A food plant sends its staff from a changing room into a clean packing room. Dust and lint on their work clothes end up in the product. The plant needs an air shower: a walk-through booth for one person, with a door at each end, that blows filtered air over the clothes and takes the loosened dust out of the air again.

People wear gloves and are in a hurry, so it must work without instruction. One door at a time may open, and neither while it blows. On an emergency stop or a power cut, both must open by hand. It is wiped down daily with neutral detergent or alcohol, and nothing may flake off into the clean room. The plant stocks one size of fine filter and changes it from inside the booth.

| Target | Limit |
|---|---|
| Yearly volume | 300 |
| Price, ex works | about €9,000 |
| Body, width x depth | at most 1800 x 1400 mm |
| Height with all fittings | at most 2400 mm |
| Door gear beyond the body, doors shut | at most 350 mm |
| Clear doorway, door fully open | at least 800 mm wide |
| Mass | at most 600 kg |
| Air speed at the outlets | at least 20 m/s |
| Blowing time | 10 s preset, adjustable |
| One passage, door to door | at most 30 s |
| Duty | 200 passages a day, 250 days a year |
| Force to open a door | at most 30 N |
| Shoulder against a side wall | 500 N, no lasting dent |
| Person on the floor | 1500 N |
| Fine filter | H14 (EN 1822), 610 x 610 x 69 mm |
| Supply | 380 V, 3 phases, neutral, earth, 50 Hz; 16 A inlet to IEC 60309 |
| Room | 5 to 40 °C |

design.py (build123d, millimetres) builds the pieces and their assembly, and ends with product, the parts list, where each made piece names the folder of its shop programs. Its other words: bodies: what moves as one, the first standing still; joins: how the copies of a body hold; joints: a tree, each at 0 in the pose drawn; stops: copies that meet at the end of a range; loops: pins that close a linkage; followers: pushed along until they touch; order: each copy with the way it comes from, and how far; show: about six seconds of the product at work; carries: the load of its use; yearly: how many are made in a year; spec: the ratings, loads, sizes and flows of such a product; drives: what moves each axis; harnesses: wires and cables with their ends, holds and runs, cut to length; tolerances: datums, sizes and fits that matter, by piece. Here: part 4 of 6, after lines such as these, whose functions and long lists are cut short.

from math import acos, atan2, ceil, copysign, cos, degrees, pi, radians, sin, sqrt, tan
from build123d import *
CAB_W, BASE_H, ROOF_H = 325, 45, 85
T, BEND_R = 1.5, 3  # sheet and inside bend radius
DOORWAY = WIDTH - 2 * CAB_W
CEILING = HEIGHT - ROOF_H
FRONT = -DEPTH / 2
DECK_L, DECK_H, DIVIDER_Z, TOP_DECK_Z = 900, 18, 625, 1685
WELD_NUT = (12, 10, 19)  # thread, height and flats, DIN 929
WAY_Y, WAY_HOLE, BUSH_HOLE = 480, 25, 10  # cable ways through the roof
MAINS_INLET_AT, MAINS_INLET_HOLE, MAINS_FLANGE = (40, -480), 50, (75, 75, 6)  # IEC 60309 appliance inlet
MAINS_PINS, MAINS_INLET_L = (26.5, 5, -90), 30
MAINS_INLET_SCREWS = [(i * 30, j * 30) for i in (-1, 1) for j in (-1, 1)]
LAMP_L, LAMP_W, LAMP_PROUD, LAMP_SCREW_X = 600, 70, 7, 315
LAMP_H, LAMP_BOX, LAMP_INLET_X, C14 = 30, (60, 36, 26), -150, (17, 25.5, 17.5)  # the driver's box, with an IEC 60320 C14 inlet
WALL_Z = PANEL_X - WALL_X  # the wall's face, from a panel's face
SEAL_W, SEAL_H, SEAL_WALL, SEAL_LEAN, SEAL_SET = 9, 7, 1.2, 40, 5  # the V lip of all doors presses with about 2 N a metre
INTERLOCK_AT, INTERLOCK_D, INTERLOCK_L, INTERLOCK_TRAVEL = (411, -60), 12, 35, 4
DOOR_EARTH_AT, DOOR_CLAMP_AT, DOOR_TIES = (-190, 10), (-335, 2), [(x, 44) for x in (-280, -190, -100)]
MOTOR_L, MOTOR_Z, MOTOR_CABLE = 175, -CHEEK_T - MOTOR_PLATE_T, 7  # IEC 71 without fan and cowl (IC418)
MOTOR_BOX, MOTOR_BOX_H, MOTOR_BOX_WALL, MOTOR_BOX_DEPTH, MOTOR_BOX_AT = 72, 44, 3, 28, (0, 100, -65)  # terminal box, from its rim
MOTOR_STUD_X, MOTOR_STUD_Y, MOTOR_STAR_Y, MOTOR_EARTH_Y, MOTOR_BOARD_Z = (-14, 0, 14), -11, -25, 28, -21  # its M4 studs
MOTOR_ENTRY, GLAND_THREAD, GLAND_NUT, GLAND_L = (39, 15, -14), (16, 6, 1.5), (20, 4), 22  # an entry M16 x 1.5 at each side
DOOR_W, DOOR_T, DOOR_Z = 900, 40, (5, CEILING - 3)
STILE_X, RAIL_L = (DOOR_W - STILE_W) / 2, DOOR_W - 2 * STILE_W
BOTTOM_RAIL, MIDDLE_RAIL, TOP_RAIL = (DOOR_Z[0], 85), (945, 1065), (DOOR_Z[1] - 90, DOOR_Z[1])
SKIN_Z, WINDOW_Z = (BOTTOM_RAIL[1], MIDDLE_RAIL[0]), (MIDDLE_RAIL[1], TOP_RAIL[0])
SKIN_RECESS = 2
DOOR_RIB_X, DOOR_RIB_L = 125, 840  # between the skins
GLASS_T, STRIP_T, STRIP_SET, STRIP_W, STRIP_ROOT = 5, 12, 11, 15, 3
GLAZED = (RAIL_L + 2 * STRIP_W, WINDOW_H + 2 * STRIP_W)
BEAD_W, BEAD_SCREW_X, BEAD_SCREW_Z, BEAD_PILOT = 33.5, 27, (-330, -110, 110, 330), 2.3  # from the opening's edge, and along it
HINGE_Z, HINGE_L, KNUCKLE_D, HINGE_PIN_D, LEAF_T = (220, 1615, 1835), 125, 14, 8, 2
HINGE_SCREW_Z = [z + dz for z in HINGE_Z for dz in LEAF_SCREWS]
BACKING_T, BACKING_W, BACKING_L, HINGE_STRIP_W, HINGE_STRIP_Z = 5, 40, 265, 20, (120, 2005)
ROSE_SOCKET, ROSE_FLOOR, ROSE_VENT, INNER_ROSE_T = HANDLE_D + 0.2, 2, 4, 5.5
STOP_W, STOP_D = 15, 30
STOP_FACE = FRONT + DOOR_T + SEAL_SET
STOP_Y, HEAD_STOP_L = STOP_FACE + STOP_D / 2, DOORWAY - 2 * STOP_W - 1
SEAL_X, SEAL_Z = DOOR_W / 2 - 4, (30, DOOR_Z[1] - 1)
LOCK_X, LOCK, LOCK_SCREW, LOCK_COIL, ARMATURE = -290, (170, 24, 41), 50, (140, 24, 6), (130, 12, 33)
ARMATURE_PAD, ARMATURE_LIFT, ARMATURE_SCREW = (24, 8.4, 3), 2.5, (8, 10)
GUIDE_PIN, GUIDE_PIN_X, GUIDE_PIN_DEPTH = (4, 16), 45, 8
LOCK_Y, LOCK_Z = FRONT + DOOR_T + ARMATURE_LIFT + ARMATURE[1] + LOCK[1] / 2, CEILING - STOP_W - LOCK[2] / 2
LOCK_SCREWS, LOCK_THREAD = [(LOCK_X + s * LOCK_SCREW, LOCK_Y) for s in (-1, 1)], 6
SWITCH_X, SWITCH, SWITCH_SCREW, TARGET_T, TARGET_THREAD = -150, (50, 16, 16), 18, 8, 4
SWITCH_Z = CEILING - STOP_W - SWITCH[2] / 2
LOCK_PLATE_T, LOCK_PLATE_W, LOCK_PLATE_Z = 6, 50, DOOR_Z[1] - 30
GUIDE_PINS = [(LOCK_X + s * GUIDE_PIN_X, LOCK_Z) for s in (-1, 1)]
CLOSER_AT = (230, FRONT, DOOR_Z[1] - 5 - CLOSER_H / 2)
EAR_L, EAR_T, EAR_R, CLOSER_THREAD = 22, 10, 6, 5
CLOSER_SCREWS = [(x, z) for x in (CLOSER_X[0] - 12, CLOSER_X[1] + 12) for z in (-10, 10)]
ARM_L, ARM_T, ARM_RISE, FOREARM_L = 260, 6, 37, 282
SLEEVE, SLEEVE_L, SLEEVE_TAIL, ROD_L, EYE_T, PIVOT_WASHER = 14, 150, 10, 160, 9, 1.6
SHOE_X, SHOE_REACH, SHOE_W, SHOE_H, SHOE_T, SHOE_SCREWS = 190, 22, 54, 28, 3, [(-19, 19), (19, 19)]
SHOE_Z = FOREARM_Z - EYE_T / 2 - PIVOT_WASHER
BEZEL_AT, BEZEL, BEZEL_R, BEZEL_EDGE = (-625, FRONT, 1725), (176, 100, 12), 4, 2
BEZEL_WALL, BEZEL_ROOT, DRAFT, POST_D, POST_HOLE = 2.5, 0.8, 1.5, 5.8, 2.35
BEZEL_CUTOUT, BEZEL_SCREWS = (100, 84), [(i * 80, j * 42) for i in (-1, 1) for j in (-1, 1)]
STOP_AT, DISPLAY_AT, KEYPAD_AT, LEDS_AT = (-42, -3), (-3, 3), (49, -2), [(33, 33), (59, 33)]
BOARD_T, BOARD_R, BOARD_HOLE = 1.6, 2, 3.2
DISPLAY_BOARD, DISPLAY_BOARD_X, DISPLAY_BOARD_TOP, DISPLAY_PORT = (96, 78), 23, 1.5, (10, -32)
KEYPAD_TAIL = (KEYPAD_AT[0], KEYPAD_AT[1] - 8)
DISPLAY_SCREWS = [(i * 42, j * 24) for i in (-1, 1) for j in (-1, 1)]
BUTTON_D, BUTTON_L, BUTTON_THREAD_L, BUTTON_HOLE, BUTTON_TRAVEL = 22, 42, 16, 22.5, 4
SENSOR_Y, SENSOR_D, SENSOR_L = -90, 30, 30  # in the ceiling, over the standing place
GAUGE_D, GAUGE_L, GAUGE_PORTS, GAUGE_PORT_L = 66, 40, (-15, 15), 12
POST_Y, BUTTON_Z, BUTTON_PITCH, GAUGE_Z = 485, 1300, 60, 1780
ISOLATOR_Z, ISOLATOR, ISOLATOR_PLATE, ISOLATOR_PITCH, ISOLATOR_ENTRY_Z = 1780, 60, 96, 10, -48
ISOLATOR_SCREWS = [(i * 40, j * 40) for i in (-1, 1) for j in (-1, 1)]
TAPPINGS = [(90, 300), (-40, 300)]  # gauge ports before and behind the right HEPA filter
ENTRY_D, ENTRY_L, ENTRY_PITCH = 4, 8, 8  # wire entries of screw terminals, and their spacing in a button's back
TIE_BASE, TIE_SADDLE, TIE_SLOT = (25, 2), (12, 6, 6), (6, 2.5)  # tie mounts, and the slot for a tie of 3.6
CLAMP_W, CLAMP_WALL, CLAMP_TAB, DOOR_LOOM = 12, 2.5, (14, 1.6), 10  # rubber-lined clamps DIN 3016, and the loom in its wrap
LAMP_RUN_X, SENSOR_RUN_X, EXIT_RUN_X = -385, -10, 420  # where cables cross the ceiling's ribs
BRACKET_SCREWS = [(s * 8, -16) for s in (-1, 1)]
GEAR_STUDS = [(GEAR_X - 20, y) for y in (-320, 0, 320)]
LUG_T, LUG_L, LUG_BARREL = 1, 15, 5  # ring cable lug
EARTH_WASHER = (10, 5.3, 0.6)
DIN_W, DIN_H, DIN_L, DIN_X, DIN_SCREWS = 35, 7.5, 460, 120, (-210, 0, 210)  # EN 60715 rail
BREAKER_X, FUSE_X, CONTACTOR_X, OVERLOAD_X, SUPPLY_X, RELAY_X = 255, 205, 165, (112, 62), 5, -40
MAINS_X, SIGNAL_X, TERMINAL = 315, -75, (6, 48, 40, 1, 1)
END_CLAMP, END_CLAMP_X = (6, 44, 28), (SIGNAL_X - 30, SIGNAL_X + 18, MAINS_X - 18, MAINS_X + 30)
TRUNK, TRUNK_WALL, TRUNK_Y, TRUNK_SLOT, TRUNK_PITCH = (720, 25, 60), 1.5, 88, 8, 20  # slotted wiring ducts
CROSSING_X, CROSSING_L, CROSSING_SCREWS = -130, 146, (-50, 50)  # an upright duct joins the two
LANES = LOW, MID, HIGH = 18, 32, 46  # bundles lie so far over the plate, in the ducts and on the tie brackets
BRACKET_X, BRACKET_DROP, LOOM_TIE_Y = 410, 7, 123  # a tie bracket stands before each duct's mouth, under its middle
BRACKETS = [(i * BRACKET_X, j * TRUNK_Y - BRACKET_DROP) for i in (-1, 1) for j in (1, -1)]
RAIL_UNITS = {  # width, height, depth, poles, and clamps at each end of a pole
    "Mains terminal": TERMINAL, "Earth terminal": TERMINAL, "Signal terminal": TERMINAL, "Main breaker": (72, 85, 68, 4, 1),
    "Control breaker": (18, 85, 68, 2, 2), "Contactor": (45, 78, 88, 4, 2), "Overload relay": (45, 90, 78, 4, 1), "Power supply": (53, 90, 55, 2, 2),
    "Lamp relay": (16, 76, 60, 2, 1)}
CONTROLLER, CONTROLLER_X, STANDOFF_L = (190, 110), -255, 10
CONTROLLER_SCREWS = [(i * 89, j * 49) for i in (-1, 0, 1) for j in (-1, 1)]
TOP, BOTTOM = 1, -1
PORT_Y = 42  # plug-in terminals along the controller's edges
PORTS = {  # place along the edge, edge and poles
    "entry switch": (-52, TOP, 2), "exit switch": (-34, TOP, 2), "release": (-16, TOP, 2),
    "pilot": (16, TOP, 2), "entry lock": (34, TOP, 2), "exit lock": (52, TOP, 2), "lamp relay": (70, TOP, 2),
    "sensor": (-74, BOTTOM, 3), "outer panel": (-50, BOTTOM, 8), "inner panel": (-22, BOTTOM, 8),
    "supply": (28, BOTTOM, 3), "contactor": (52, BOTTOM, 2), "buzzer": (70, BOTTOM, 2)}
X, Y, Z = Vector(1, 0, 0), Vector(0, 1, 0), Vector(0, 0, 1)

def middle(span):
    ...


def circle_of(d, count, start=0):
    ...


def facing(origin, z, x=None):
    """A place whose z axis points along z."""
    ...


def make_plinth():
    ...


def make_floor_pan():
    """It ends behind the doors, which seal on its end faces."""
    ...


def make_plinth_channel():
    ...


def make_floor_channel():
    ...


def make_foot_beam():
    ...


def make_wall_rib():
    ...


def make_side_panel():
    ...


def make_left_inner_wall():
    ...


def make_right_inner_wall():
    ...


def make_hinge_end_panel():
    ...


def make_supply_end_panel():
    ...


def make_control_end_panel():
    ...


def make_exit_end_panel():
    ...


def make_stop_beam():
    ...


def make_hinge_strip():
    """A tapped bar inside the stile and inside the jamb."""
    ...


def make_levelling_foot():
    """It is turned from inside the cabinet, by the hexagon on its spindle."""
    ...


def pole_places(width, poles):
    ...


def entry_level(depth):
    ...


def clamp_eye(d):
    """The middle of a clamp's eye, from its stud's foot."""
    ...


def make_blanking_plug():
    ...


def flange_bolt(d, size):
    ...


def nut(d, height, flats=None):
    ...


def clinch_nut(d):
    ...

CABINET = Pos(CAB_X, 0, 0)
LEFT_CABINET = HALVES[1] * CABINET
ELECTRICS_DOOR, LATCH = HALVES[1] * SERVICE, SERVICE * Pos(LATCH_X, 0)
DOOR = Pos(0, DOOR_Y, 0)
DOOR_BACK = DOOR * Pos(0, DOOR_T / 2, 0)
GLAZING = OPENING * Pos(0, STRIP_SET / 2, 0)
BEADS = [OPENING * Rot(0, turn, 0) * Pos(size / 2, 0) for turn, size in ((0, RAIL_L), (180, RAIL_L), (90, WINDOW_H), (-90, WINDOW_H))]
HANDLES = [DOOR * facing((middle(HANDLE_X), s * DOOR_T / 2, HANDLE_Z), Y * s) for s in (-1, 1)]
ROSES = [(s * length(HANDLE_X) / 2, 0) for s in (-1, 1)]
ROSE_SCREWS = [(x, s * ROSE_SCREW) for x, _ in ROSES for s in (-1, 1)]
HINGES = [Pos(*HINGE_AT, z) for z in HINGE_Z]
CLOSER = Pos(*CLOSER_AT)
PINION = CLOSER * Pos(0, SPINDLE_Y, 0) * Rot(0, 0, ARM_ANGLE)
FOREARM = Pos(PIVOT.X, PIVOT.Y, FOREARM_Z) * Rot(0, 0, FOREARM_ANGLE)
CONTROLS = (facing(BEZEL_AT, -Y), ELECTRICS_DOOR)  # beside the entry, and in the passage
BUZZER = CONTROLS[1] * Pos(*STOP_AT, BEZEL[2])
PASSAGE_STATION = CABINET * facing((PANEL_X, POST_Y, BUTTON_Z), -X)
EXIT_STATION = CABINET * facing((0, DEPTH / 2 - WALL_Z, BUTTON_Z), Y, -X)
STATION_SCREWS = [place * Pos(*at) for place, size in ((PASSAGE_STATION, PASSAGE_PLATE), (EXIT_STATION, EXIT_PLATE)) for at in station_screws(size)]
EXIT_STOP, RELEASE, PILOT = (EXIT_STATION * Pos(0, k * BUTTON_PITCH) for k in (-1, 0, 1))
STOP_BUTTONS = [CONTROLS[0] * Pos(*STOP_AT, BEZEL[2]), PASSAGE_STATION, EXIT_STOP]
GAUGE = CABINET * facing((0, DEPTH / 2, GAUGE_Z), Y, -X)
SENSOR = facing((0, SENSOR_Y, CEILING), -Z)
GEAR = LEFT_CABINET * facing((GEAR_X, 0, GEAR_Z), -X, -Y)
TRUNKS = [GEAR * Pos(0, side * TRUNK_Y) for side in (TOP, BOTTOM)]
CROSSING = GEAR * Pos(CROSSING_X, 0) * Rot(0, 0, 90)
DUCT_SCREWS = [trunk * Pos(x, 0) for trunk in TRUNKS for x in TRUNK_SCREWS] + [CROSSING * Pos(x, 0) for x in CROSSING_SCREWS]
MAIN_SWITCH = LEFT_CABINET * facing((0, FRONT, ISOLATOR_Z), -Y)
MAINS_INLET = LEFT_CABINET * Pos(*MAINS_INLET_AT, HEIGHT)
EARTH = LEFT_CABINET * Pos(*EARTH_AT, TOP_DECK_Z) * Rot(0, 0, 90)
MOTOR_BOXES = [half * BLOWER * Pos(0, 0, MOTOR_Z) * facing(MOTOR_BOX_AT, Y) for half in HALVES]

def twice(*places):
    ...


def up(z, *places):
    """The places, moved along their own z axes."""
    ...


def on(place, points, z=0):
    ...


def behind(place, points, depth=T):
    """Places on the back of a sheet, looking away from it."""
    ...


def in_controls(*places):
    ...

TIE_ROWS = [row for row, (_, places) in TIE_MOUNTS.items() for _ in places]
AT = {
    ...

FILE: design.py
    "Door earth lock washer": behind(ELECTRICS_DOOR, [DOOR_EARTH_AT], T + LUG_T),
    "Door earth nut": behind(ELECTRICS_DOOR, [DOOR_EARTH_AT], T + LUG_T + EARTH_WASHER[2]),
    # doors
    "Hinge stile": twice(DOOR * Pos(STILE_X, 0, DOOR_Z[0])),
    "Lock stile": twice(DOOR * Pos(-STILE_X, 0, DOOR_Z[0])),
    "Stile cap": twice(*[DOOR * facing((s * STILE_X, 0, z - way * T), Z * way) for s in (1, -1) for z, way in zip(DOOR_Z, (-1, 1))]),
    "Hinge strip": twice(DOOR * Pos(DOOR_W / 2 - T - BACKING_T / 2, 0, HINGE_STRIP_Z[0])),
    "Bottom rail": twice(*up(middle(BOTTOM_RAIL), DOOR)),
    "Middle rail": twice(*up(middle(MIDDLE_RAIL), DOOR)),
    "Top rail": twice(*up(middle(TOP_RAIL), DOOR)),
    "Closer plate": twice(Pos(RAIL_L / 2, FRONT + T, CLOSER_AT[2])),
    "Lock plate": twice(DOOR_BACK * Pos(-RAIL_L / 2, -T, LOCK_PLATE_Z)),
    "Handle sleeve": twice(*on(HANDLES[1], ROSE_SCREWS, -DOOR_T)),
    "Door skin": twice(*[DOOR * facing((0, s * (DOOR_T / 2 - SKIN_RECESS), middle(SKIN_Z)), Y * -s) for s in (-1, 1)]),
    "Door rib": twice(*[DOOR * Pos(s * DOOR_RIB_X, 0, middle(SKIN_Z)) * Rot(0, 0, 90 * s) for s in (-1, 1)]),
    "Upright bead": twice(*BEADS[:2]),
    "Cross bead": twice(*BEADS[2:]),
    "Bead screw": twice(*[place * facing((BEAD_SCREW_X, T, z), Y) for place in BEADS for z in BEAD_SCREW_Z]),
    "Window": twice(GLAZING * facing((0, -GLASS_T / 2, 0), Y)),
    "Upright glazing strip": twice(*[GLAZING * Rot(0, turn, 0) * Pos(-GLAZED[0] / 2, 0) for turn in (180, 0)]),
    "Cross glazing strip": twice(*[GLAZING * Rot(0, turn, 0) * Pos(-GLAZED[1] / 2, 0) for turn in (-90, 90)]),
    "Handle": twice(*HANDLES),
    "Outer rose": twice(*on(HANDLES[0], ROSES)),
    "Inner rose": twice(*on(HANDLES[1], ROSES)),
    "Handle screw": twice(*on(HANDLES[1], ROSE_SCREWS, INNER_ROSE_T)),
    "Hinge frame leaf": twice(*HINGES),
    "Hinge door leaf": twice(*HINGES),
    "Hinge pin": twice(HINGES[0], HINGES[1] * Rot(180, 0, 0), HINGES[2]),
    "Jamb screw": twice(*[DOOR * facing((DOORWAY / 2 - LEAF_T, 0, z), -X) for z in HINGE_SCREW_Z]),
    "Stile screw": twice(*[DOOR * facing((DOOR_W / 2 + LEAF_T, 0, z), X) for z in HINGE_SCREW_Z]),
    "Upright door seal": twice(*[facing((s * SEAL_X, STOP_FACE, middle(SEAL_Z)), Z * s, X * s) for s in (1, -1)]),
    "Cross door seal": twice(*[facing((0, STOP_FACE, z - s * SEAL_W / 2), X * -s, Z * s) for z, s in zip(SEAL_Z, (-1, 1))]),
    "Lock magnet": twice(Pos(LOCK_X, LOCK_Y, LOCK_Z)),
    "Lock screw": twice(*[facing((x, y, LOCK_Z - LOCK[2] / 2), -Z) for x, y in LOCK_SCREWS]),
    "Armature": twice(DOOR_BACK * Pos(LOCK_X, ARMATURE_LIFT, LOCK_Z)),
    "Armature guide pin": twice(*[DOOR_BACK * facing((x, ARMATURE_LIFT + GUIDE_PIN_DEPTH, z), -Y) for x, z in GUIDE_PINS]),
    "Armature washer": twice(DOOR_BACK * facing((LOCK_X, 0, LOCK_Z), Y)),
    "Armature screw": twice(DOOR_BACK * facing((LOCK_X, -T, LOCK_Z), Y)),
    "Door switch": twice(Pos(SWITCH_X, STOP_Y, SWITCH_Z)),
    "Door switch screw": twice(*[facing((SWITCH_X + s * SWITCH_SCREW, STOP_Y, SWITCH_Z - SWITCH[2] / 2), -Z) for s in (-1, 1)]),
    "Switch magnet": twice(DOOR_BACK * facing((SWITCH_X, 0, SWITCH_Z), Y)),
    "Switch magnet screw": twice(*[DOOR_BACK * facing((SWITCH_X + s * SWITCH_SCREW, TARGET_T, SWITCH_Z), Y) for s in (-1, 1)]),
    # closers
    "Closer body": twice(CLOSER),
    "Closer screw": twice(*[CLOSER * facing((x, -EAR_T, z), -Y) for x, z in CLOSER_SCREWS]),
    "Closer pinion": twice(PINION),
    "Closer arm": twice(*up(ARM_RISE, PINION)),
    "Arm washer": twice(*up(ARM_RISE + ARM_T, PINION)),
    "Arm screw": twice(*up(ARM_RISE + ARM_T + 1, PINION)),
    "Forearm sleeve": twice(FOREARM * Pos(FOREARM_L, 0)),
    "Forearm rod": twice(FOREARM),
    "Forearm nut": twice(FOREARM * facing((FOREARM_L + SLEEVE_TAIL - SLEEVE_L, 0, 0), -X)),
    "Closer shoe": twice(Pos(SHOE_X, FRONT, SHOE_Z)),
    "Shoe screw": twice(*[facing((SHOE_X + x, FRONT - SHOE_T, SHOE_Z + z), -Y) for x, z in SHOE_SCREWS]),
    # controls
    "Control bezel": CONTROLS,
    "Bezel screw": in_controls(*behind(Location(), BEZEL_SCREWS)),
    "Display board": in_controls(Pos(DISPLAY_BOARD_X, 0, DISPLAY_BOARD_TOP - BOARD_T)),
    "Display board screw": in_controls(*behind(Pos(DISPLAY_BOARD_X, 0, DISPLAY_BOARD_TOP), DISPLAY_SCREWS, BOARD_T)),
    "Time display": in_controls(Pos(*DISPLAY_AT, DISPLAY_BOARD_TOP)),
    "Status LED": in_controls(*on(Location(), LEDS_AT, DISPLAY_BOARD_TOP + 4)),
    "Keypad": in_controls(Pos(*KEYPAD_AT, BEZEL[2])),
    "Buzzer": [BUZZER],
    "Buzzer nut": behind(BUZZER, [(0, 0)], BEZEL_WALL),
    "Station nut": [place * facing((0, 0, WALL_Z - T), -Z) for place in STATION_SCREWS],
    "Passage station gasket": up(WALL_Z, PASSAGE_STATION),
    "Exit station gasket": up(WALL_Z, EXIT_STATION),
    "Station stop washer": up(WALL_Z, *STATION_SCREWS),
    "Passage station plate": [PASSAGE_STATION],
    "Exit station plate": [EXIT_STATION],
    "Station screw": STATION_SCREWS,
    "Stop button body": STOP_BUTTONS,
    "Stop button head": STOP_BUTTONS,
    "Release button body": [RELEASE],
    "Release button head": [RELEASE],
    "Pilot light": [PILOT],
    "Button nut": [place * facing((0, 0, -wall), -Z) for place, wall in zip([*STOP_BUTTONS, RELEASE, PILOT], (BEZEL_WALL, T, T, T, T))],
    "Photoelectric sensor": [SENSOR],
    "Sensor nut": behind(SENSOR, [(0, 0)]),
    "Filter gauge": [GAUGE],
    "Gauge nut": behind(GAUGE, [(0, 0)]),
    "Hose barb": on(CABINET, TAPPINGS, TOP_DECK_Z + T),
    "Lamp": [Pos(0, 0, CEILING)],
    "Lamp screw": twice(facing((LAMP_SCREW_X, 0, CEILING - 3), -Z)),
    "Isolator body": [MAIN_SWITCH],
    "Isolator knob": [MAIN_SWITCH],
    "Isolator screw": on(MAIN_SWITCH, ISOLATOR_SCREWS, 3),
    "Isolator nut": behind(MAIN_SWITCH, ISOLATOR_SCREWS),
    "Mains inlet": [MAINS_INLET],
    "Mains inlet screw": on(MAINS_INLET, MAINS_INLET_SCREWS, MAINS_FLANGE[2]),
    "Mains inlet nut": behind(MAINS_INLET, MAINS_INLET_SCREWS),
    "Earth stud": [EARTH],
    "Earth lug": up(T, EARTH),
    "Earth lock washer": up(T + LUG_T, EARTH),
    "Earth nut": up(T + LUG_T + EARTH_WASHER[2], EARTH),
    "Mounting plate": [GEAR],
    "Mounting stud": on(LEFT_CABINET, GEAR_STUDS, TOP_DECK_Z),
    "Mounting nut": on(LEFT_CABINET, GEAR_STUDS, TOP_DECK_Z + 2 * T),
    "DIN rail": [GEAR * Pos(DIN_X, 0)],
    "DIN rail nut": [GEAR * facing((DIN_X + x, 0, -T), -Z) for x in DIN_SCREWS],
    "DIN rail screw": [GEAR * Pos(DIN_X + x, 0, 1) for x in DIN_SCREWS],
    "Mains terminal": [GEAR * Pos(MAINS_X + k * TERMINAL[0], 0) for k in range(-2, 2)],
    "Earth terminal": [GEAR * Pos(MAINS_X + k * TERMINAL[0], 0) for k in (2, 3, 4)] + [GEAR * Pos(SIGNAL_X + 2 * TERMINAL[0], 0)],
    "Main breaker": [GEAR * Pos(BREAKER_X, 0)],
    "Control breaker": [GEAR * Pos(FUSE_X, 0)],
    "Contactor": [GEAR * Pos(CONTACTOR_X, 0)],
    "Overload relay": [GEAR * Pos(x, 0) for x in OVERLOAD_X],
    "Power supply": [GEAR * Pos(SUPPLY_X, 0)],
    "Lamp relay": [GEAR * Pos(RELAY_X, 0)],
    "Signal terminal": [GEAR * Pos(SIGNAL_X + k * TERMINAL[0], 0) for k in range(-4, 2)],
    "End clamp": [GEAR * Pos(x, 0) for x in END_CLAMP_X],
    "Wiring duct": TRUNKS,
    "Wiring duct lid": up(TRUNK[2], *TRUNKS),
    "Cross duct": [CROSSING],
    "Cross duct lid": up(TRUNK[2], CROSSING),
    "Wiring duct nut": [place * facing((0, 0, -T), -Z) for place in DUCT_SCREWS],
    "Wiring duct screw": up(TRUNK_WALL, *DUCT_SCREWS),
    "Tie bracket": on(GEAR, BRACKETS),
    "Tie bracket nut": [place for bracket in on(GEAR, BRACKETS) for place in behind(bracket, BRACKET_SCREWS)],
    "Tie bracket screw": [place for bracket in on(GEAR, BRACKETS) for place in on(bracket, BRACKET_SCREWS, T)],
    "Controller board": [GEAR * Pos(CONTROLLER_X, 0, STANDOFF_L - T)],
    "Board standoff": on(GEAR * Pos(CONTROLLER_X, 0), CONTROLLER_SCREWS, -T),
    "Board screw": on(GEAR * Pos(CONTROLLER_X, 0), CONTROLLER_SCREWS, STANDOFF_L - T + BOARD_T),
}


# ---------------------------------------------------------------- wiring
TAIL_L = {"ferrule": 5, "ring": 11, "Micro-Fit": 8, "C13": 44}  # a wire's free length begins so far from its terminal
PLUG_H, LINK_H = 19.2, 9.8  # plug-in terminals and the panels' plugs, over their boards
FAN_L, SLOT_Y, STACK = 15, TRUNK_Y - TRUNK[1] / 2, 3.5  # a wire leaves its clamp straight, and lies over its neighbours in the duct's slot
ROOF_LANE, ROOF_PLUG_Z = CEILING + 14, CEILING + 27  # the loom in the roof, and its plug pairs
WAY_Z, TIE_H = CEILING + ROOF_H / 2, TIE_SADDLE[2]
WIRE_R, LEAD_R = 7, 17  # bends of single wires and of thin cables
ROOF_ON = "Door switch screw-1"  # the last step before the cables go into roof and shafts
COLOURS = {"L1": "brown", "L2": "black", "L3": "grey", "N": "light blue", "PE": "green-yellow"}
PHASES, MAINS_AMPS, MOTOR_AMPS, CHAIN_AMPS = ("L1", "L2", "L3"), {"L1": 3.2, "L2": 2.8, "L3": 2.8, "N": 0.4}, 1.4, 0.7
LINK_CORES = {"+5V": "red", "DATA": "white", "LATCH": "brown", "CLOCK": "green", "KEY1": "yellow", "KEY2": "grey", "KEY3": "pink", "GND": "blue"}
REFERENCES = {"supply": "J1", "outer panel": "J3", "inner panel": "J4", "entry switch": "J5", "exit switch": "J6", "release": "J7", "sensor": "J8",
              "pilot": "J9", "entry lock": "J10", "exit lock": "J11", "contactor": "J12", "lamp relay": "J13", "buzzer": "J14"}
MARKS = {  # of a unit's copies, and of its clamps above and below
    "Mains terminal": ("X1 X2 X3 X4", "a", "b"), "Earth terminal": ("XE1 XE2 XE3 XE4", "a", "b"), "Signal terminal": ("X5 X6 X7 X8 X9 X10", "a", "b"),
    "Main breaker": ("Q1", "1 3 5 7", "2 4 6 8"), "Control breaker": ("Q2", "1a 1b 3a 3b", "2a 2b 4a 4b"),
    "Contactor": ("K1", "1a 1b 3a 3b 5a 5b A1a A1b", "2a 2b 4a 4b 6a 6b A2a A2b"), "Overload relay": ("F1 F2", "1 3 5 95", "2 4 6 96"),
    "Power supply": ("G1", "La Lb Na Nb", "Pa Pb Ma Mb"), "Lamp relay": ("K2", "11 14", "A1 A2")}


def spot(place, x=0, y=0, z=0):
    return (place * Pos(x, y, z)).position


def place_of(copy):
    piece, _, k = copy.rpartition("-")
    return AT[piece][int(k) - 1]


def mounts_of(row):
    return slice(TIE_ROWS.index(row), TIE_ROWS.index(row) + TIE_ROWS.count(row))


def nearest_slot(x):
    return TRUNK_PITCH * round(x / TRUNK_PITCH)


def rail_clamps():
    """By its mark: each clamp's copy, its side of the rail, and its wire entry on the mounting plate."""
    clamps = {}
    for piece, (units, *rows) in MARKS.items():
        width, height, depth, poles, each = RAIL_UNITS[piece]
        for k, (unit, place) in enumerate(zip(units.split(), AT[piece]), 1):
            for side, row in zip((TOP, BOTTOM), rows):
                for mark, x in zip(row.split(), pole_places(width, poles * each)):
                    clamps[f"{unit}:{mark}"] = (f"{piece}-{k}", side, spot(GEAR.inverse() * place, x, side * height / 2, entry_level(depth)))
    return clamps


CLAMPS = rail_clamps()


def course(corners, radius):
    """Straight from corner to corner, with round bends: the start, middle and end of each bend, and the whole length."""
    legs = [b - a for a, b in zip(corners, corners[1:])]
    turns = [radians(a.get_angle(b)) for a, b in zip(legs, legs[1:])]
    needs = [0, *(radius * tan(turn / 2) for turn in turns), 0]
    fits = [leg.length / max(leg.length, a + b) for leg, a, b in zip(legs, needs, needs[1:])]
    points, size = [corners[0]], sum(leg.length for leg in legs)
    for k, turn in enumerate(turns):
        if turn > 0.01:
            back, before, after = needs[k + 1] * min(fits[k:k + 2]), legs[k].normalized(), legs[k + 1].normalized()
            size -= back * (2 - turn / tan(turn / 2))
            for shift in (before * -back, (after - before).normalized() * back * tan(turn / 4), after * back):
                if min((corners[k + 1] + shift - other).length for other in (points[-1], corners[-1])) > 2:
                    points.append(corners[k + 1] + shift)
    return points[1:], size

class Harness:
    """Ends and holds, the runs between them, and the wires and cables that lie in these."""

    def __init__(self, name, after, lane=MID, parted=BRACKET_X):
        self.name, self.after, self.lane, self.parted = name, after, lane, parted  # no wire lies along the duct past x = parted
        self.ends, self.holds, self.at, self.runs, self.wires, self.cables = {}, {}, {}, [], [], []
        self.nodes, self.taps = {TOP: {}, BOTTOM: {}}, {}

    def end(self, name, copy, by, at, out, **more):
        self.ends[name] = {**({"on": copy} if copy else {}), "by": by, "at": at, "out": out, **more}
        self.at[name] = at + out * (0 if "drawn" in more else TAIL_L.get(by.split()[0], 0))
        return name

    def at_back(self, name, copy, by="ferrule", depth=BUTTON_L, **more):
        place = place_of(copy)
        pins = {"row": place.x_axis.direction, "pitch": ENTRY_PITCH} if by == "ferrule" else {}
        return self.end(name, copy, by, spot(place, z=-depth), -place.z_axis.direction, **pins, **more)

    def lug(self, name, stud, lug):
        place = place_of(lug)
        return self.end(name, stud, "ring M5", spot(place, LUG_L, 0, LUG_BARREL / 2), place.x_axis.direction, drawn=lug)

    def socket(self, name, board, reference, x, y, z, **more):
        self.ends[name], self.at[name] = {"board": board, "ref": reference, **more}, spot(place_of(board), x, y, z)
        return name

    def port(self, name, **more):
        x, side, poles = PORTS[name]
        height, keyed = (LINK_H, "both sockets are wired alike") if poles == len(LINK_CORES) else (PLUG_H, "coding keys and a marker")
        return self.socket(REFERENCES[name], "Controller board-1", REFERENCES[name], x, side * PORT_Y, BOARD_T + height, keyed=keyed, **more)

    def strip(self, name, at, along):
        self.ends[name], self.at[name] = {"by": "strip", "at": Vector(at), "along": along}, Vector(at)
        return name

    def hold(self, name, at, along, **by):
        self.holds[name], self.at[name] = {**by, "at": Vector(at), "along": along}, Vector(at)
        return name

    def tie(self, row, k, d):
        """A bundle of diameter d on a tie mount."""
        copy = f"Tie mount-{mounts_of(row).start + k + 1}"
        return self.hold(f"{row} tie {k + 1}", spot(place_of(copy), z=TIE_H + d / 2), place_of(copy).x_axis.direction, tie=copy)

    def ties(self, row, d):
        return [self.tie(row, k, d) for k in range(TIE_ROWS.count(row))]

    def clamp(self, name, copy, d):
        return self.hold(name, spot(place_of(copy), *clamp_eye(d)), place_of(copy).x_axis.direction, by=copy, after=copy)

    def bracket(self, end, side, d):
        """The tie before a duct's mouth; end is -1 at the front and 1 at the rear."""
        copy = f"Tie bracket-{BRACKETS.index((end * BRACKET_X, side * TRUNK_Y - BRACKET_DROP)) + 1}"
        self.nodes[side][end * BRACKET_X] = self.hold("bracket", spot(place_of(copy), 0, d / 2, self.lane), Y, tie=copy)
        return "bracket"

    def in_duct(self, x, side):
        return spot(GEAR, x, side * TRUNK_Y, self.lane)

    def fork(self, x, side):
        """Where wires leave the bundle in the upper or the lower duct."""
        if x not in self.nodes[side]:
            self.nodes[side][x] = self.hold(f"fork {sum(map(len, self.nodes.values())) + 1}", self.in_duct(x, side), Y)
        return self.nodes[side][x]

    def stripped(self, name, x, side):
        """Where a jacket ends in a duct."""
        self.nodes[side][x] = self.strip(name, self.in_duct(x, side), Y)
        return name

    def tap(self, name, toward, radius=WIRE_R, reach=TRUNK[0]):
        """From a clamp on the rail or a port of the controller through the nearest slot, and along the duct toward +x or -x."""
        if name in CLAMPS:
            copy, side, entry = CLAMPS[name]
            lead = entry + Y * side * FAN_L
            self.end(name, copy, "ferrule", spot(GEAR, *entry), Z * side)
        else:
            side, name = PORTS[name][1], self.port(name)
            lead = spot(GEAR.inverse(), *self.at[name]) + Z * max(FAN_L, radius + 3)
        slot = nearest_slot(lead.X + toward * (radius - WIRE_R))
        slant = (slot - lead.X) / (SLOT_Y - abs(lead.Y))
        x = slot + slant * (TRUNK_Y - SLOT_Y)
        reach = min(reach, TRUNK_PITCH * (1 if -0.41 < toward * slant < 0.15 else 2))  # a wire that comes in aslant joins the bundle a slot further on
        self.taps.setdefault((side, slot), []).append((name, spot(GEAR, *lead), self.in_duct(x, side), self.fork(slot + toward * reach, side), radius))
        return name

    def run(self, *via, radius, **more):
        """Ends and holds by their names, with the corners between them."""
        marks = [k for k, item in enumerate(via) if isinstance(item, str)]
        self.runs += [(list(via[a:b + 1]), radius, more) for a, b in zip(marks, marks[1:])]

    def wire(self, net, start, end, kind, amps=0):
        self.wires.append([net, *(name if "." in name else f"{name}.1" for name in (start, end)), kind, amps])

    def link(self, net, start, end, kind, amps):
        """A wire between two clamps on the rail."""
        (_, side, a), (_, other, b) = CLAMPS[start], CLAMPS[end]
        gap = nearest_slot(b.X) - nearest_slot(a.X)
        ways = (copysign(1, gap), copysign(1, -gap)) if side == other else (-1, -1)
        self.wire(net, *(self.tap(name, way, reach=abs(gap) / 2) for name, way in zip((start, end), ways)), kind, amps)

    def cable(self, kind, d, start, end, *cores):
        """Each core is its net, colour and amps; it has the same pin at both ends."""
        cores = [[net, str(k), str(k), colour, amps] for k, (net, colour, amps) in enumerate(cores, 1)]
        self.cables.append({"kind": kind, "d": d, "from": start, "to": end, **({"cores": cores} if cores else {})})

    def tails(self, strip, *pins):
        """The cores of the cable whose jacket ends there go on to these pins."""
        cable = next(cable for cable in self.cables if strip in (cable["from"], cable["to"]))
        size = cable["kind"].split()[0].partition("x")[2]
        for (net, k, _, colour, amps), pin in zip(cable["cores"], pins):
            self.wire(net, f"{strip}.{k}", pin, f"{size} mm2 {colour}", amps)

    def lay_ducts(self):
        for taps in self.taps.values():
            for (name, lead, corner, fork, radius), lift in zip(taps, pole_places(STACK * len(taps), len(taps))):
                self.run(name, lead, corner + X * lift, fork, radius=radius, dressed=True)
        for k, nodes in enumerate(self.nodes.values(), 1):
            for a, b in zip(sorted(nodes), sorted(nodes)[1:]):
                if not a < self.parted < b:
                    self.run(nodes[a], nodes[b], radius=0, **({"in": f"Wiring duct-{k}", "dressed": True} if max(-a, b) <= TRUNK[0] / 2 else {}))
        for name in [name for name in self.holds if name.startswith("fork")]:  # where only two runs meet, they are one
            meeting = [run for run in self.runs if name in (run[0][0], run[0][-1])]
            if len(meeting) == 2:
                first, second = (via if via[-1] == name else via[::-1] for via, _, _ in meeting)
                mostly = meeting[(self.at[second[0]] - self.at[name]).length > TRUNK_Y]
                self.runs = [run for run in self.runs if name not in (run[0][0], run[0][-1])]
                self.run(*first[:-1], *second[-2::-1], radius=max(run[1] for run in meeting), **mostly[2])
                del self.holds[name]

    def words(self):
        """Single wires are bent at their corners, and cables are led round their bends."""
        self.lay_ducts()
        runs = []
        for (start, *corners, end), radius, more in self.runs:
            points, size = course([self.at[start], *map(Vector, corners), self.at[end]], radius)
            runs.append({"via": [start, ceil(size), *(corners if radius < FAN_L else points), end], **more})
        return {"name": self.name, "after": self.after, "ends": self.ends, "holds": self.holds, "runs": runs, "wires": self.wires, "cables": self.cables}


def panel_power():
    """Single wires H07V-K and H05V-K. The main breaker's feed is sized for the inlet's 16 A."""
    feed, fused, switched = (Harness(name, "End clamp-4", LOW) for name in ("Breaker feed", "Breaker outputs", "Switched power"))
    for k, (line, amps) in enumerate(MAINS_AMPS.items()):
        feed.link(f"1{line}", f"X{k + 1}:a", f"Q1:{2 * k + 1}", f"2.5 mm2 {COLOURS[line]}", amps)
    for k, line in enumerate(PHASES):
        kind = f"1.5 mm2 {COLOURS[line]}"
        fused.link(f"2{line}", f"Q1:{2 * k + 2}", f"K1:{2 * k + 2}a", kind, MAINS_AMPS[line])
        for clamp, relay in (("b", "F1"), ("a", "F2")):
            switched.link(f"3{line}", f"K1:{2 * k + 1}{clamp}", f"{relay}:{2 * k + 1}", kind, MOTOR_AMPS)
    fused.link("2L1", "K1:2b", "Q2:2a", "1.5 mm2 brown", MAINS_AMPS["N"])
    fused.link("2N", "Q1:8", "Q2:4a", "1.5 mm2 light blue", MAINS_AMPS["N"])
    switched.link("4L1", "Q2:1a", "G1:La", "0.75 mm2 brown", 0.3)
    switched.link("4L1", "Q2:1b", "K2:11", "0.75 mm2 brown", 0.1)
    switched.link("4N", "Q2:3a", "G1:Na", "0.75 mm2 light blue", 0.3)
    return [feed, fused, switched]


def panel_control():
    h, kind = Harness("Panel control", "End clamp-4"), "0.75 mm2 dark blue"
    for net, start, end in (("VIN", "G1:Pb", "X5:a"), ("STOP4", "X9:b", "F2:96"), ("STOP5", "F2:95", "F1:95"), ("CHAIN", "F1:96", "X10:b")):
        h.link(net, start, end, kind, CHAIN_AMPS)
    for port, pins in (("supply", (("VIN", "G1:Pa", 0.3), ("GND", "G1:Ma", 1), ("CHAIN", "X10:a", CHAIN_AMPS))),
                       ("contactor", (("+24V_RUN", "K1:A1a", 0.2), ("BLOW_OUT", "K1:A2a", 0.2))),
                       ("lamp relay", (("+24V", "K2:A1", 0.02), ("LIGHT_OUT", "K2:A2", 0.02)))):
        plug = h.tap(port, 1)
        for k, (net, clamp, amps) in enumerate(pins, 1):
            h.wire(net, f"{plug}.{k}", h.tap(clamp, -1), "0.75 mm2 white" if net == "GND" else kind, amps)
    h.run(h.fork(CROSSING_X, TOP), h.fork(CROSSING_X, BOTTOM), radius=0, dressed=True, **{"in": "Cross duct-1"})
    return h


def isolator_end(h, side):
    return h.end("Q0", "Isolator body-1", "ferrule", spot(MAIN_SWITCH, 0, side * ISOLATOR / 2, ISOLATOR_ENTRY_Z), Z * side, row=X, pitch=ISOLATOR_PITCH)


def supply():
    """It stays live with the main switch off, and so has an orange sleeve of its own. The inlet is wired above its hole.
    Seen from the terminals, L1, L2, L3 and N follow the earth clockwise (IEC 60309-2)."""
    h = Harness("Supply", ROOF_ON, LOW)
    pins = {line: spot(MAINS_INLET, x, y, -MAINS_INLET_L) for line, (x, y) in zip(("PE", *MAINS_AMPS), circle_of(*MAINS_PINS))}
    inlet = h.at[h.end("X0", "Mains inlet-1", "ferrule", spot(MAINS_INLET, z=-MAINS_INLET_L), -Z, pins=pins)]
    tie, switch, bracket = (h.at[name] for name in (h.tie("supply", 0, 10.5), isolator_end(h, TOP), h.bracket(1, TOP, 4)))
    h.run("X0", (inlet.X, inlet.Y, tie.Z + 35), tie + Z * 35, "supply tie 1", tie - Z * 22, switch + Z * 25, "Q0", radius=30, cover="orange sleeve")
    h.run("supply tie 1", tie - Z * 35, (bracket.X, WAY_Y, bracket.Z), "bracket", radius=22)
    for k, (line, amps) in enumerate(MAINS_AMPS.items(), 1):
        h.wire(line, f"X0.{line}", f"Q0.{k}", f"2.5 mm2 {COLOURS[line]}", amps)
    h.wire("PE", "X0.PE", h.tap("XE3:a", 1), f"2.5 mm2 {COLOURS['PE']}")
    return h


def panel_feed():
    h = Harness("Panel feed", "Earth nut-1")
    switch, bracket = (h.at[name] for name in (isolator_end(h, BOTTOM), h.bracket(1, BOTTOM, 10)))
    h.run("Q0", switch - Z * 50, bracket + Y * 70, "bracket", radius=30, cover="grey sleeve")
    for k, (line, amps) in enumerate(MAINS_AMPS.items(), 1):
        h.wire(f"1{line}", f"Q0.{k}", h.tap(f"X{k}:b", 1), f"2.5 mm2 {COLOURS[line]}", amps)
    return h


def shell_earth():
    h = Harness("Shell earth", "Earth lug-1", LOW)
    copy, _, entry = CLAMPS["XE3:b"]
    lug = h.at[h.lug("stud", "Earth stud-1", "Earth lug-1")]
    h.end("XE3:b", copy, "ferrule", spot(GEAR, *entry), -Z)
    corners = [spot(GEAR, entry.X, y, z) for y, z in ((entry.Y - FAN_L, entry.Z), (-SLOT_Y, LOW), (-TRUNK_Y - 27, LOW))]
    h.run("XE3:b", *corners, (lug.X, corners[-1].Y, lug.Z), "stud", radius=10, dressed=True)
    h.wire("PE", "XE3:b", "stud", f"2.5 mm2 {COLOURS['PE']}")
    return h


def blower_cables():
    """The right one crosses the roof in the rear duct. From a clamp on the wall each hangs slack to its motor, which floats on rubber."""
    h, d = Harness("Blower cables", ROOF_ON, HIGH), MOTOR_CABLE
    start = h.at[h.bracket(1, BOTTOM, 2 * d)]
    for k, (hand, s) in enumerate((("right", 1), ("left", -1)), 1):
        box, case, ties = MOTOR_BOXES[k - 1], f"Motor case-{k}", h.ties(f"{hand} blower", d)
        top, foot, clamp = (h.at[name] for name in (ties[0], ties[-1], h.clamp(f"{hand} clamp", f"Motor cable clamp-{k}", d)))
        gland = h.at[h.hold(f"{hand} gland", spot(AT["Motor gland"][k - 1], z=GLAND_L / 2), Y, by=f"Motor gland-{k}")]
        if hand == "right":
            riser, tray, cap = (h.at[h.tie(*tie, d)] for tie in (("riser", 0), ("rear way", 0), ("cap", 1)))
            y, wall = WAY_Y + 4, DOORWAY / 2
            h.run("bracket", (start.X, y, start.Z), riser - Z * 70, "riser tie 1", riser + Z * 40, (-wall - 90, y, CEILING - 20), (-wall - 90, y, WAY_Z),
                  (20 - wall, y, WAY_Z), tray - X * 20, "rear way tie 1", radius=35)
            h.run("rear way tie 1", (wall - 180, WAY_Y, tray.Z), (wall - 60, WAY_Y, WAY_Z), (wall + 30, WAY_Y, WAY_Z), cap - X * 35, "cap tie 2",
                  radius=60, **{"in": "Roof duct-2"})
            h.run("cap tie 2", cap + X * 70, top + Z * 60, ties[0], radius=50)
        else:
            h.run("bracket", start + Y * 90, start + Y * 90 - Z * 70, top + Z * 50, ties[0], radius=35)
        _, y, z = MOTOR_ENTRY
        h.run(*ties, foot - Z * 80, clamp + Y * 70, f"{hand} clamp", clamp - Y * 40, (clamp + gland) / 2 - Z * 55, gland + Y * 45,
              f"{hand} gland", h.strip(f"M{k}", spot(box, s * (MOTOR_BOX / 2 - 5), y, z), Y), radius=60)
        studs = [h.end(f"M{k}:{mark}1", case, "ring M4", spot(box, x, MOTOR_STUD_Y, MOTOR_BOARD_Z), X * -s, row=Z) for mark, x in zip("UVW", MOTOR_STUD_X)]
        for stud, x in zip(studs, MOTOR_STUD_X):
            h.run(f"M{k}", spot(box, x, y, middle((z, MOTOR_BOARD_Z))), stud, radius=FAN_L)
        studs.append(h.end(f"M{k}:PE", case, "ring M4", spot(box, 0, MOTOR_EARTH_Y, MOTOR_BOARD_Z), -Y, row=Z))  # the longest core
        h.run(f"M{k}", spot(box, -s * 22, y - 2, z + 4), spot(box, -s * 22, MOTOR_EARTH_Y, MOTOR_BOARD_Z + 2), studs[-1], radius=FAN_L)
        h.cable("4x1 cable", d, h.stripped(f"W{k}", TRUNK[0] / 2 - s * TRUNK_PITCH, BOTTOM), f"M{k}",
                *[(f"M{k}_{mark}", COLOURS[line], MOTOR_AMPS) for mark, line in zip("UVW", PHASES)], ("PE", COLOURS["PE"], 0))
        h.tails(f"W{k}", *[h.tap(clamp, 1) for clamp in (f"F{k}:2", f"F{k}:4", f"F{k}:6", f"XE{k}:b")])
        h.tails(f"M{k}", *studs)
    return h


def lamp_cord():
    """A cord with a moulded plug; its bight lets the lamp down far enough to be unplugged from the passage."""
    h, d, y = Harness("Lamp cord", ROOF_ON, HIGH), 6, WAY_Y - 4
    plug = h.at[h.end("E1", "Lamp-1", "C13", Vector(LAMP_INLET_X, 0, CEILING + LAMP_H + LAMP_BOX[2] / 2), -X, row=-Y)]
    start, cap, first, last = (h.at[name] for name in (h.bracket(1, TOP, d), h.tie("left cap", 0, d), *h.ties("lamp", d)))
    h.run("bracket", (start.X, cap.Y, start.Z), (start.X, cap.Y, cap.Z), "left cap tie 1", cap + X * 25, (-DOORWAY / 2 - 25, y, WAY_Z), (first.X, y, WAY_Z),
          first + Y * 50, "lamp tie 1", h.tie("rear rib", 1, d), "lamp tie 2", radius=45)
    h.run("lamp tie 2", (last.X, -110, last.Z), (last.X + 70, -110, last.Z), (last.X + 70, 0, plug.Z), "E1", radius=32)
    h.cable("3x0.75 cable", d, h.stripped("W3", TRUNK[0] / 2 - TRUNK_PITCH, TOP), "E1",
            ("LAMP", "brown", 0.1), ("PE", COLOURS["PE"], 0), ("4N", COLOURS["N"], 0.1))
    h.tails("W3", *[h.tap(clamp, 1) for clamp in ("K2:14", "XE1:a", "Q2:3b")])
    return h


def pigtail(loom, h, via, way, plug, d, *cores):
    """A unit's own cable, cut short and threaded before it gets its plug, and the loom's cable from there to the controller."""
    name, kind, mouth = via[0], f"{len(cores)}x0.25 cable", Vector(via[-1]) + way * 34
    h.run(*via, h.end("plug", None, plug, mouth, -way, row=Y, mates=f"{loom.name}.{name}", fitted_in_place=True), radius=LEAD_R + 1)
    h.cable(kind, d, "plug", name, *cores)
    loom.cable(kind, d, REFERENCES[name], loom.end(name, None, plug, mouth, way, row=Y, mates=f"{h.name}.plug"), *cores)
    return h


def roof_loom():
    """All 24 V cables cross the roof by the front way. Locks, door switches and sensor have plugs of 2, 3 and 4 ways, which can't be mixed up."""
    h, wall, leads = Harness("Roof loom", ROOF_ON, HIGH), DOORWAY / 2, []
    for k, (door, s, y) in enumerate((("entry", 1, 6 - WAY_Y), ("exit", -1, WAY_Y + 48)), 1):
        for device, piece, x, plug, nets, amps in (("lock", "Lock magnet", LOCK_X, "Micro-Fit 2", ("+24V_RUN", f"LOCK{k}_OUT"), 0.25),
                                                   ("switch", "Door switch", SWITCH_X, "Micro-Fit 3", ("+24V", f"DOOR{k}_IN"), 0.001)):
            lead = Harness(f"{door.title()} {device} lead", h.after)
            name = lead.end(f"{door} {device}", f"{piece}-{k}", "lead", Vector(s * x, s * STOP_Y, CEILING - STOP_W), Z)
            via = (name, (s * x, s * STOP_Y, ROOF_PLUG_Z), (s * x, y, ROOF_PLUG_Z))
            leads.append(pigtail(h, lead, via, X * -s, plug, 4.2, *zip(nets, ("brown", "white"), (amps, amps))))
            h.tap(name, -1, LEAD_R)
    lead = Harness("Sensor lead", h.after)
    back, rib = lead.at[lead.at_back("sensor", "Photoelectric sensor-1", "lead", SENSOR_L)], lead.tie("front rib", 1, 4.3)
    via = ("sensor", back + Z * 25, back + Z * 25 - Y * 45, lead.at[rib] + Y * 30, rib, *lead.ties("sensor", 4.3),
           (SENSOR_RUN_X, 30 - WAY_Y, ROOF_PLUG_Z), (SENSOR_RUN_X, -6 - WAY_Y, ROOF_PLUG_Z))
    leads.append(pigtail(h, lead, via, -X, "Micro-Fit 2x2", 4.3, ("+24V", "brown", 0.03), ("PERSON_IN", "black", 0.001), ("GND", "blue", 0.03)))

    start, plug = h.at[h.bracket(-1, TOP, 15)], h.at[h.port("sensor")]
    mouth = start + Y * 40
    h.run("bracket", mouth, (plug.X + 20, mouth.Y, plug.Z), plug + X * 20, REFERENCES["sensor"], radius=LEAD_R, dressed=True)
    left, right = h.at[h.tie("front way", 0, 15)], h.at[h.tie("front way", 1, 12)]
    h.run("bracket", (start.X, -WAY_Y, start.Z), (start.X, -WAY_Y, WAY_Z), (20 - wall, -WAY_Y, WAY_Z), left - X * 20, "front way tie 1",
          radius=55, cover="ties")
    forks = [h.hold(f"{name} branch", (h.at[name].X - 60, -WAY_Y, ROOF_LANE), X) for name in ("entry switch", "sensor")]
    h.run("front way tie 1", *forks, "front way tie 2", radius=0, **{"in": "Roof duct-1"})
    across, last = h.ties("exit door", 8.4), h.tie("exit switch", 0, 4.2)
    first = h.at[across[0]]
    h.run("front way tie 2", (first.X, -WAY_Y, first.Z), across[0], radius=25, dressed=True)
    h.run(*across[:2], h.tie("front rib", 0, 8.4), *across[2:4], h.tie("rear rib", 0, 8.4), *across[4:], (first.X, h.at[last].Y, first.Z), last, radius=40)
    h.run(across[-1], (first.X, h.at["exit lock"].Y, ROOF_PLUG_Z), "exit lock", radius=50)
    for fork, name, s in (("front way tie 1", "entry lock", 1), (forks[0], "entry switch", 1), (forks[1], "sensor", 1), (last, "exit switch", -1)):
        h.run(fork, h.at[fork] + X * s * 14, h.at[name] - X * s * 12, name, radius=25)

    # The stations' plates come out on loops
    cap, across, down = h.at[h.tie("cap", 0, 12)], h.ties("cross run", 12), h.ties("drop", 12)
    top, foot = h.at[across[0]], h.at[down[-1]]
    h.run("front way tie 2", right + X * 18, (wall - 15, -WAY_Y, WAY_Z), (wall + 30, -WAY_Y, WAY_Z), cap - X * 35, "cap tie 1", cap + X * 70,
          (top.X, cap.Y + 20, top.Z), *across, (foot.X, foot.Y, top.Z), *down, radius=50)
    button, low = h.at[h.at_back("S2", "Stop button body-2")], foot.Z - 110
    h.run(down[-1], (foot.X, foot.Y, low), (button.X + 70, button.Y, low), button + X * 70, "S2", radius=55)
    tie = h.at[h.tie("station", 0, 7)]
    jacket = h.at[h.strip("exit station", tie + Z * BUTTON_PITCH - Y * 40, Y)]
    h.run(down[-1], (foot.X, foot.Y, low - 20), (tie.X, tie.Y - 20, low - 20), tie - Z * 35, "station tie 1",
          tie + Z * BUTTON_PITCH, "exit station", radius=35)
    for name, copy in (("S3", "Stop button body-3"), ("S4", "Release button body-1"), ("P1", "Pilot light-1")):
        back = h.at[h.at_back(name, copy)]
        h.run("exit station", jacket - Y * 20, (back.X, jacket.Y - 20, back.Z), name, radius=5, dressed=True)
    h.cable("2x0.5 cable", 5, h.stripped("W4", SIGNAL_X - 95, TOP), "S2", ("STOP1", "brown", CHAIN_AMPS), ("STOP2", "white", CHAIN_AMPS))
    h.tails("W4", h.tap("X6:a", -1), h.tap("X7:a", -1))
    h.cable("6x0.5 cable", 6.7, h.stripped("W5", 2 * TRUNK_PITCH - TRUNK[0] / 2, TOP), "exit station",
            ("STOP3", "brown", CHAIN_AMPS), ("STOP4", "white", CHAIN_AMPS), ("+24V", "red", 0.001), ("RELEASE_IN", "grey", 0.001),
            ("+24V", "pink", 0.02), ("PILOT_OUT", "violet", 0.02))
    plugs = [h.tap(name, -1) for name in ("release", "pilot")]
    h.tails("W5", h.tap("X8:a", -1), h.tap("X9:a", -1), *[f"{plug}.{k}" for plug in plugs for k in (1, 2)])
    h.tails("exit station", *[f"{name}.{k}" for name in ("S3", "S4", "P1") for k in (1, 2)])
    return [h, *leads]


def panel_link(h, port, k, x, toward):
    """The screened cable to a display board. Its drain wire is crimped with the GND core at the controller."""
    h.socket("display", f"Display board-{k}", "J1", *DISPLAY_PORT, -LINK_H)
    h.cable("8x0.14 screened cable", 5.4, h.stripped("link", x, BOTTOM), "display",
            *[(net, colour, 0.1 if net in ("+5V", "GND") else 0.001) for net, colour in LINK_CORES.items()])
    plug = h.tap(port, toward)
    h.tails("link", *[f"{plug}.{pin + 1}" for pin in range(len(LINK_CORES))])
    return h.at["display"]


def outer_panel():
    h = Harness("Outer panel", "Earth nut-1", HIGH)
    start, plug = h.at[h.bracket(-1, BOTTOM, 9)], panel_link(h, "outer panel", 1, 30 - TRUNK[0] / 2, -1)
    button = h.at[h.at_back("S1", "Stop button body-1")]
    h.run("bracket", start - Y * 65, plug + Y * 85 - Z * 15, plug + Y * 35, "display", radius=45)
    h.run("bracket", start - Y * 55, button + Y * 45, "S1", radius=45)
    h.cable("2x0.5 cable", 5, h.stripped("W6", SIGNAL_X - 95, BOTTOM), "S1", ("VIN", "brown", CHAIN_AMPS), ("STOP1", "white", CHAIN_AMPS))
    h.tails("W6", h.tap("X5:b", -1), h.tap("X6:b", -1))
    return h


def interlock_lead():
    """The switch's own cable runs along the deck, clear of the mains, and straight across the lower duct."""
    h, d = Harness("Interlock lead", "Earth nut-1", HIGH), 5
    ties, back = h.ties("deck", d), h.at[h.at_back("S5", "Interlock switch body-1", "lead", INTERLOCK_L)]
    first, last = h.at[ties[0]], h.at[ties[-1]]
    jacket = h.at[h.strip("W7", spot(GEAR, TRUNK_PITCH * round(SIGNAL_X / TRUNK_PITCH), -SLOT_Y, HIGH), Z)]
    h.run("W7", (jacket.X, jacket.Y, first.Z - 2), (first.X, jacket.Y, first.Z), *ties, last + Y * 50, back - X * 50, "S5", radius=20, dressed=True)
    for name in ("X7:b", "X8:b"):
        copy, _, entry = CLAMPS[name]
        h.run("W7", jacket + Z * 10, h.at[h.end(name, copy, "ferrule", spot(GEAR, *entry), -Z)] - Z * 10, name, radius=5, dressed=True)
    h.cable("2x0.5 cable", d, "W7", "S5", ("STOP2", "brown", CHAIN_AMPS), ("STOP3", "white", CHAIN_AMPS))
    h.tails("W7", "X7:b", "X8:b")
    return h


def door_loom():
    """It crosses the electrics door's hinge in spiral wrap, as a loop that hangs between two clamps."""
    h, d = Harness("Door loom", ROOF_ON, LOW, CROSSING_X), DOOR_LOOM
    plug = panel_link(h, "inner panel", 2, CONTROLLER_X + 15, 1)
    joint, port = h.hold("branch", spot(CROSSING, z=LOW), Z), h.port("buzzer")
    h.run("link", h.in_duct(CROSSING_X + 5, BOTTOM) - Z * 5, joint, radius=35, dressed=True)
    h.run(h.fork(CROSSING_X + 2 * TRUNK_PITCH, BOTTOM), h.in_duct(CROSSING_X, BOTTOM), joint, radius=10, dressed=True)
    h.run(port, h.at[port] + X * FAN_L, spot(CROSSING, -26, 0, LOW), joint, radius=WIRE_R, dressed=True)
    h.run(joint, h.in_duct(CROSSING_X, TOP), h.tie("plate", 0, d), radius=100, **{"in": "Cross duct-1"})
    tie, fixed, swung = (h.at[name] for name in ("plate tie 1", h.clamp("wall clamp", "Loom clamp-1", d), h.clamp("door clamp", "Loom clamp-2", d)))
    first, _, last = (h.at[h.tie("door", k, size)] for k, size in enumerate((d, 8, 8)))
    high, low = fixed.Z + 55, swung.Z - 92
    h.run("plate tie 1", (tie.X, tie.Y, high), (fixed.X, fixed.Y, high), "wall clamp", radius=45, cover="spiral")
    h.run("wall clamp", (fixed.X, fixed.Y, low), (swung.X, swung.Y, low), "door clamp", radius=60, cover="spiral")
    h.run("door clamp", (swung.X, swung.Y, first.Z), "door tie 1", radius=35, cover="spiral")
    lug, buzzer = h.at[h.lug("stud", "Door earth stud-1", "Door earth lug-1")], h.at[h.at_back("P2", "Buzzer-1")]
    h.run("door tie 1", first + Y * 25, lug - Y * 20, "stud", radius=20)
    h.run("door tie 1", "door tie 2", "door tie 3", last + Y * 30, (plug.X - 45, buzzer.Y + 10, last.Z), plug - X * 45, "display", radius=35)
    h.run("door tie 3", last + Y * 20, buzzer - X * 20 - Y * 25, buzzer - X * 20, "P2", radius=7, dressed=True)
    for k, net in enumerate(("+24V", "BUZZ_OUT"), 1):
        h.wire(net, f"{port}.{k}", f"P2.{k}", "0.75 mm2 flex dark blue", 0.02)
    h.wire("PE", h.tap("XE4:b", -1), "stud", f"2.5 mm2 flex {COLOURS['PE']}")
    for name in ("stud", "display", "P2", "door tie 1", "door tie 2", "door tie 3"):  # once the door hangs, and is swung open
        (h.ends | h.holds)[name]["after"] = "Door earth lug-1"
    return h


def keypad_tail(k, name):
    """It is plugged before the board is screwed in, and folds between board and bezel."""
    h, panel, (x, y) = Harness(f"{name} keypad tail", f"Keypad-{k}"), CONTROLS[k - 1], KEYPAD_TAIL
    upper, lower = BEZEL[2] - BEZEL_WALL - 1.5, DISPLAY_BOARD_TOP + 1.3
    h.end("keys", f"Keypad-{k}", "lead", spot(panel, x, y, BEZEL[2]), -panel.z_axis.direction, row=panel.x_axis.direction)
    h.socket("J2", f"Display board-{k}", "J2", x - DISPLAY_BOARD_X, y - 7, BOARD_T + 1.3)
    h.run("keys", spot(panel, x, y, upper), spot(panel, x, y + 25, upper), spot(panel, x, y + 25, lower), "J2", radius=2.5)
    h.cables.append({"kind": "FFC 4-way 1.0 pitch", "from": "keys", "to": "J2"})
    return h


def gauge_tube(k, name):
    h = Harness(f"{name} gauge tube", "Gauge nut-1")
    barb = h.at[h.end("barb", f"Hose barb-{k}", "fitting", spot(AT["Hose barb"][k - 1], z=14), Z)]
    port = h.at[h.end("gauge", "Filter gauge-1", "fitting", spot(GAUGE, GAUGE_PORTS[k - 1], 0, -GAUGE_L - GAUGE_PORT_L), -Y)]
    h.run("barb", (barb.X, barb.Y, port.Z), port - Y * 60, "gauge", radius=70)
    h.cable("PU hose 6x4", 6, "barb", "gauge")
    return h


def harnesses():
    return [*panel_power(), panel_control(), supply(), panel_feed(), shell_earth(), blower_cables(), lamp_cord(), *roof_loom(), outer_panel(),
            interlock_lead(), door_loom(), keypad_tail(1, "Outer"), keypad_tail(2, "Inner"), gauge_tube(1, "Upstream"), gauge_tube(2, "Downstream")]


# ---------------------------------------------------------------- assembly
def placed(piece, shape):
    return [place * shape for place in AT[piece]]


if __name__ == "__main__":
    assembly = Compound(children=[
        *placed("Floor pan", make_floor_pan()),  # Floor pan
        *placed("Floor channel", make_floor_channel()),  # Floor channel
        *placed("Plinth", make_plinth()),  # Plinth
        *placed("Plinth channel", make_plinth_channel()),  # Plinth channel
        *placed("Foot beam", make_foot_beam()),  # Foot beam
        *placed("Foot weld nut", nut(*WELD_NUT)),  # Foot weld nut
        *placed("Levelling foot", make_levelling_foot()),  # Levelling foot
        *placed("Foot lock nut", nut(12, 6)),  # Foot lock nut
        *placed("Plinth nut", clinch_nut(6)),  # Plinth nut
        *placed("Floor bolt", flange_bolt(6, 12)),  # Floor bolt
        *placed("Blanking plug", make_blanking_plug()),  # Blanking plug
        *placed("Side panel", make_side_panel()),  # Side panel
        *placed("Side rib", make_wall_rib()),  # Side rib
        *placed("Right inner wall", make_right_inner_wall()),  # Right inner wall
        *placed("Left inner wall", make_left_inner_wall()),  # Left inner wall
        *placed("Hinge end panel", make_hinge_end_panel()),  # Hinge end panel
        *placed("Supply end panel", make_supply_end_panel()),  # Supply end panel
        *placed("Exit end panel", make_exit_end_panel()),  # Exit end panel
        *placed("Control end panel", make_control_end_panel()),  # Control end panel
        *placed("Jamb strip", make_hinge_strip()),  # Jamb strip
        *placed("Stop beam", make_stop_beam()),  # Stop beam
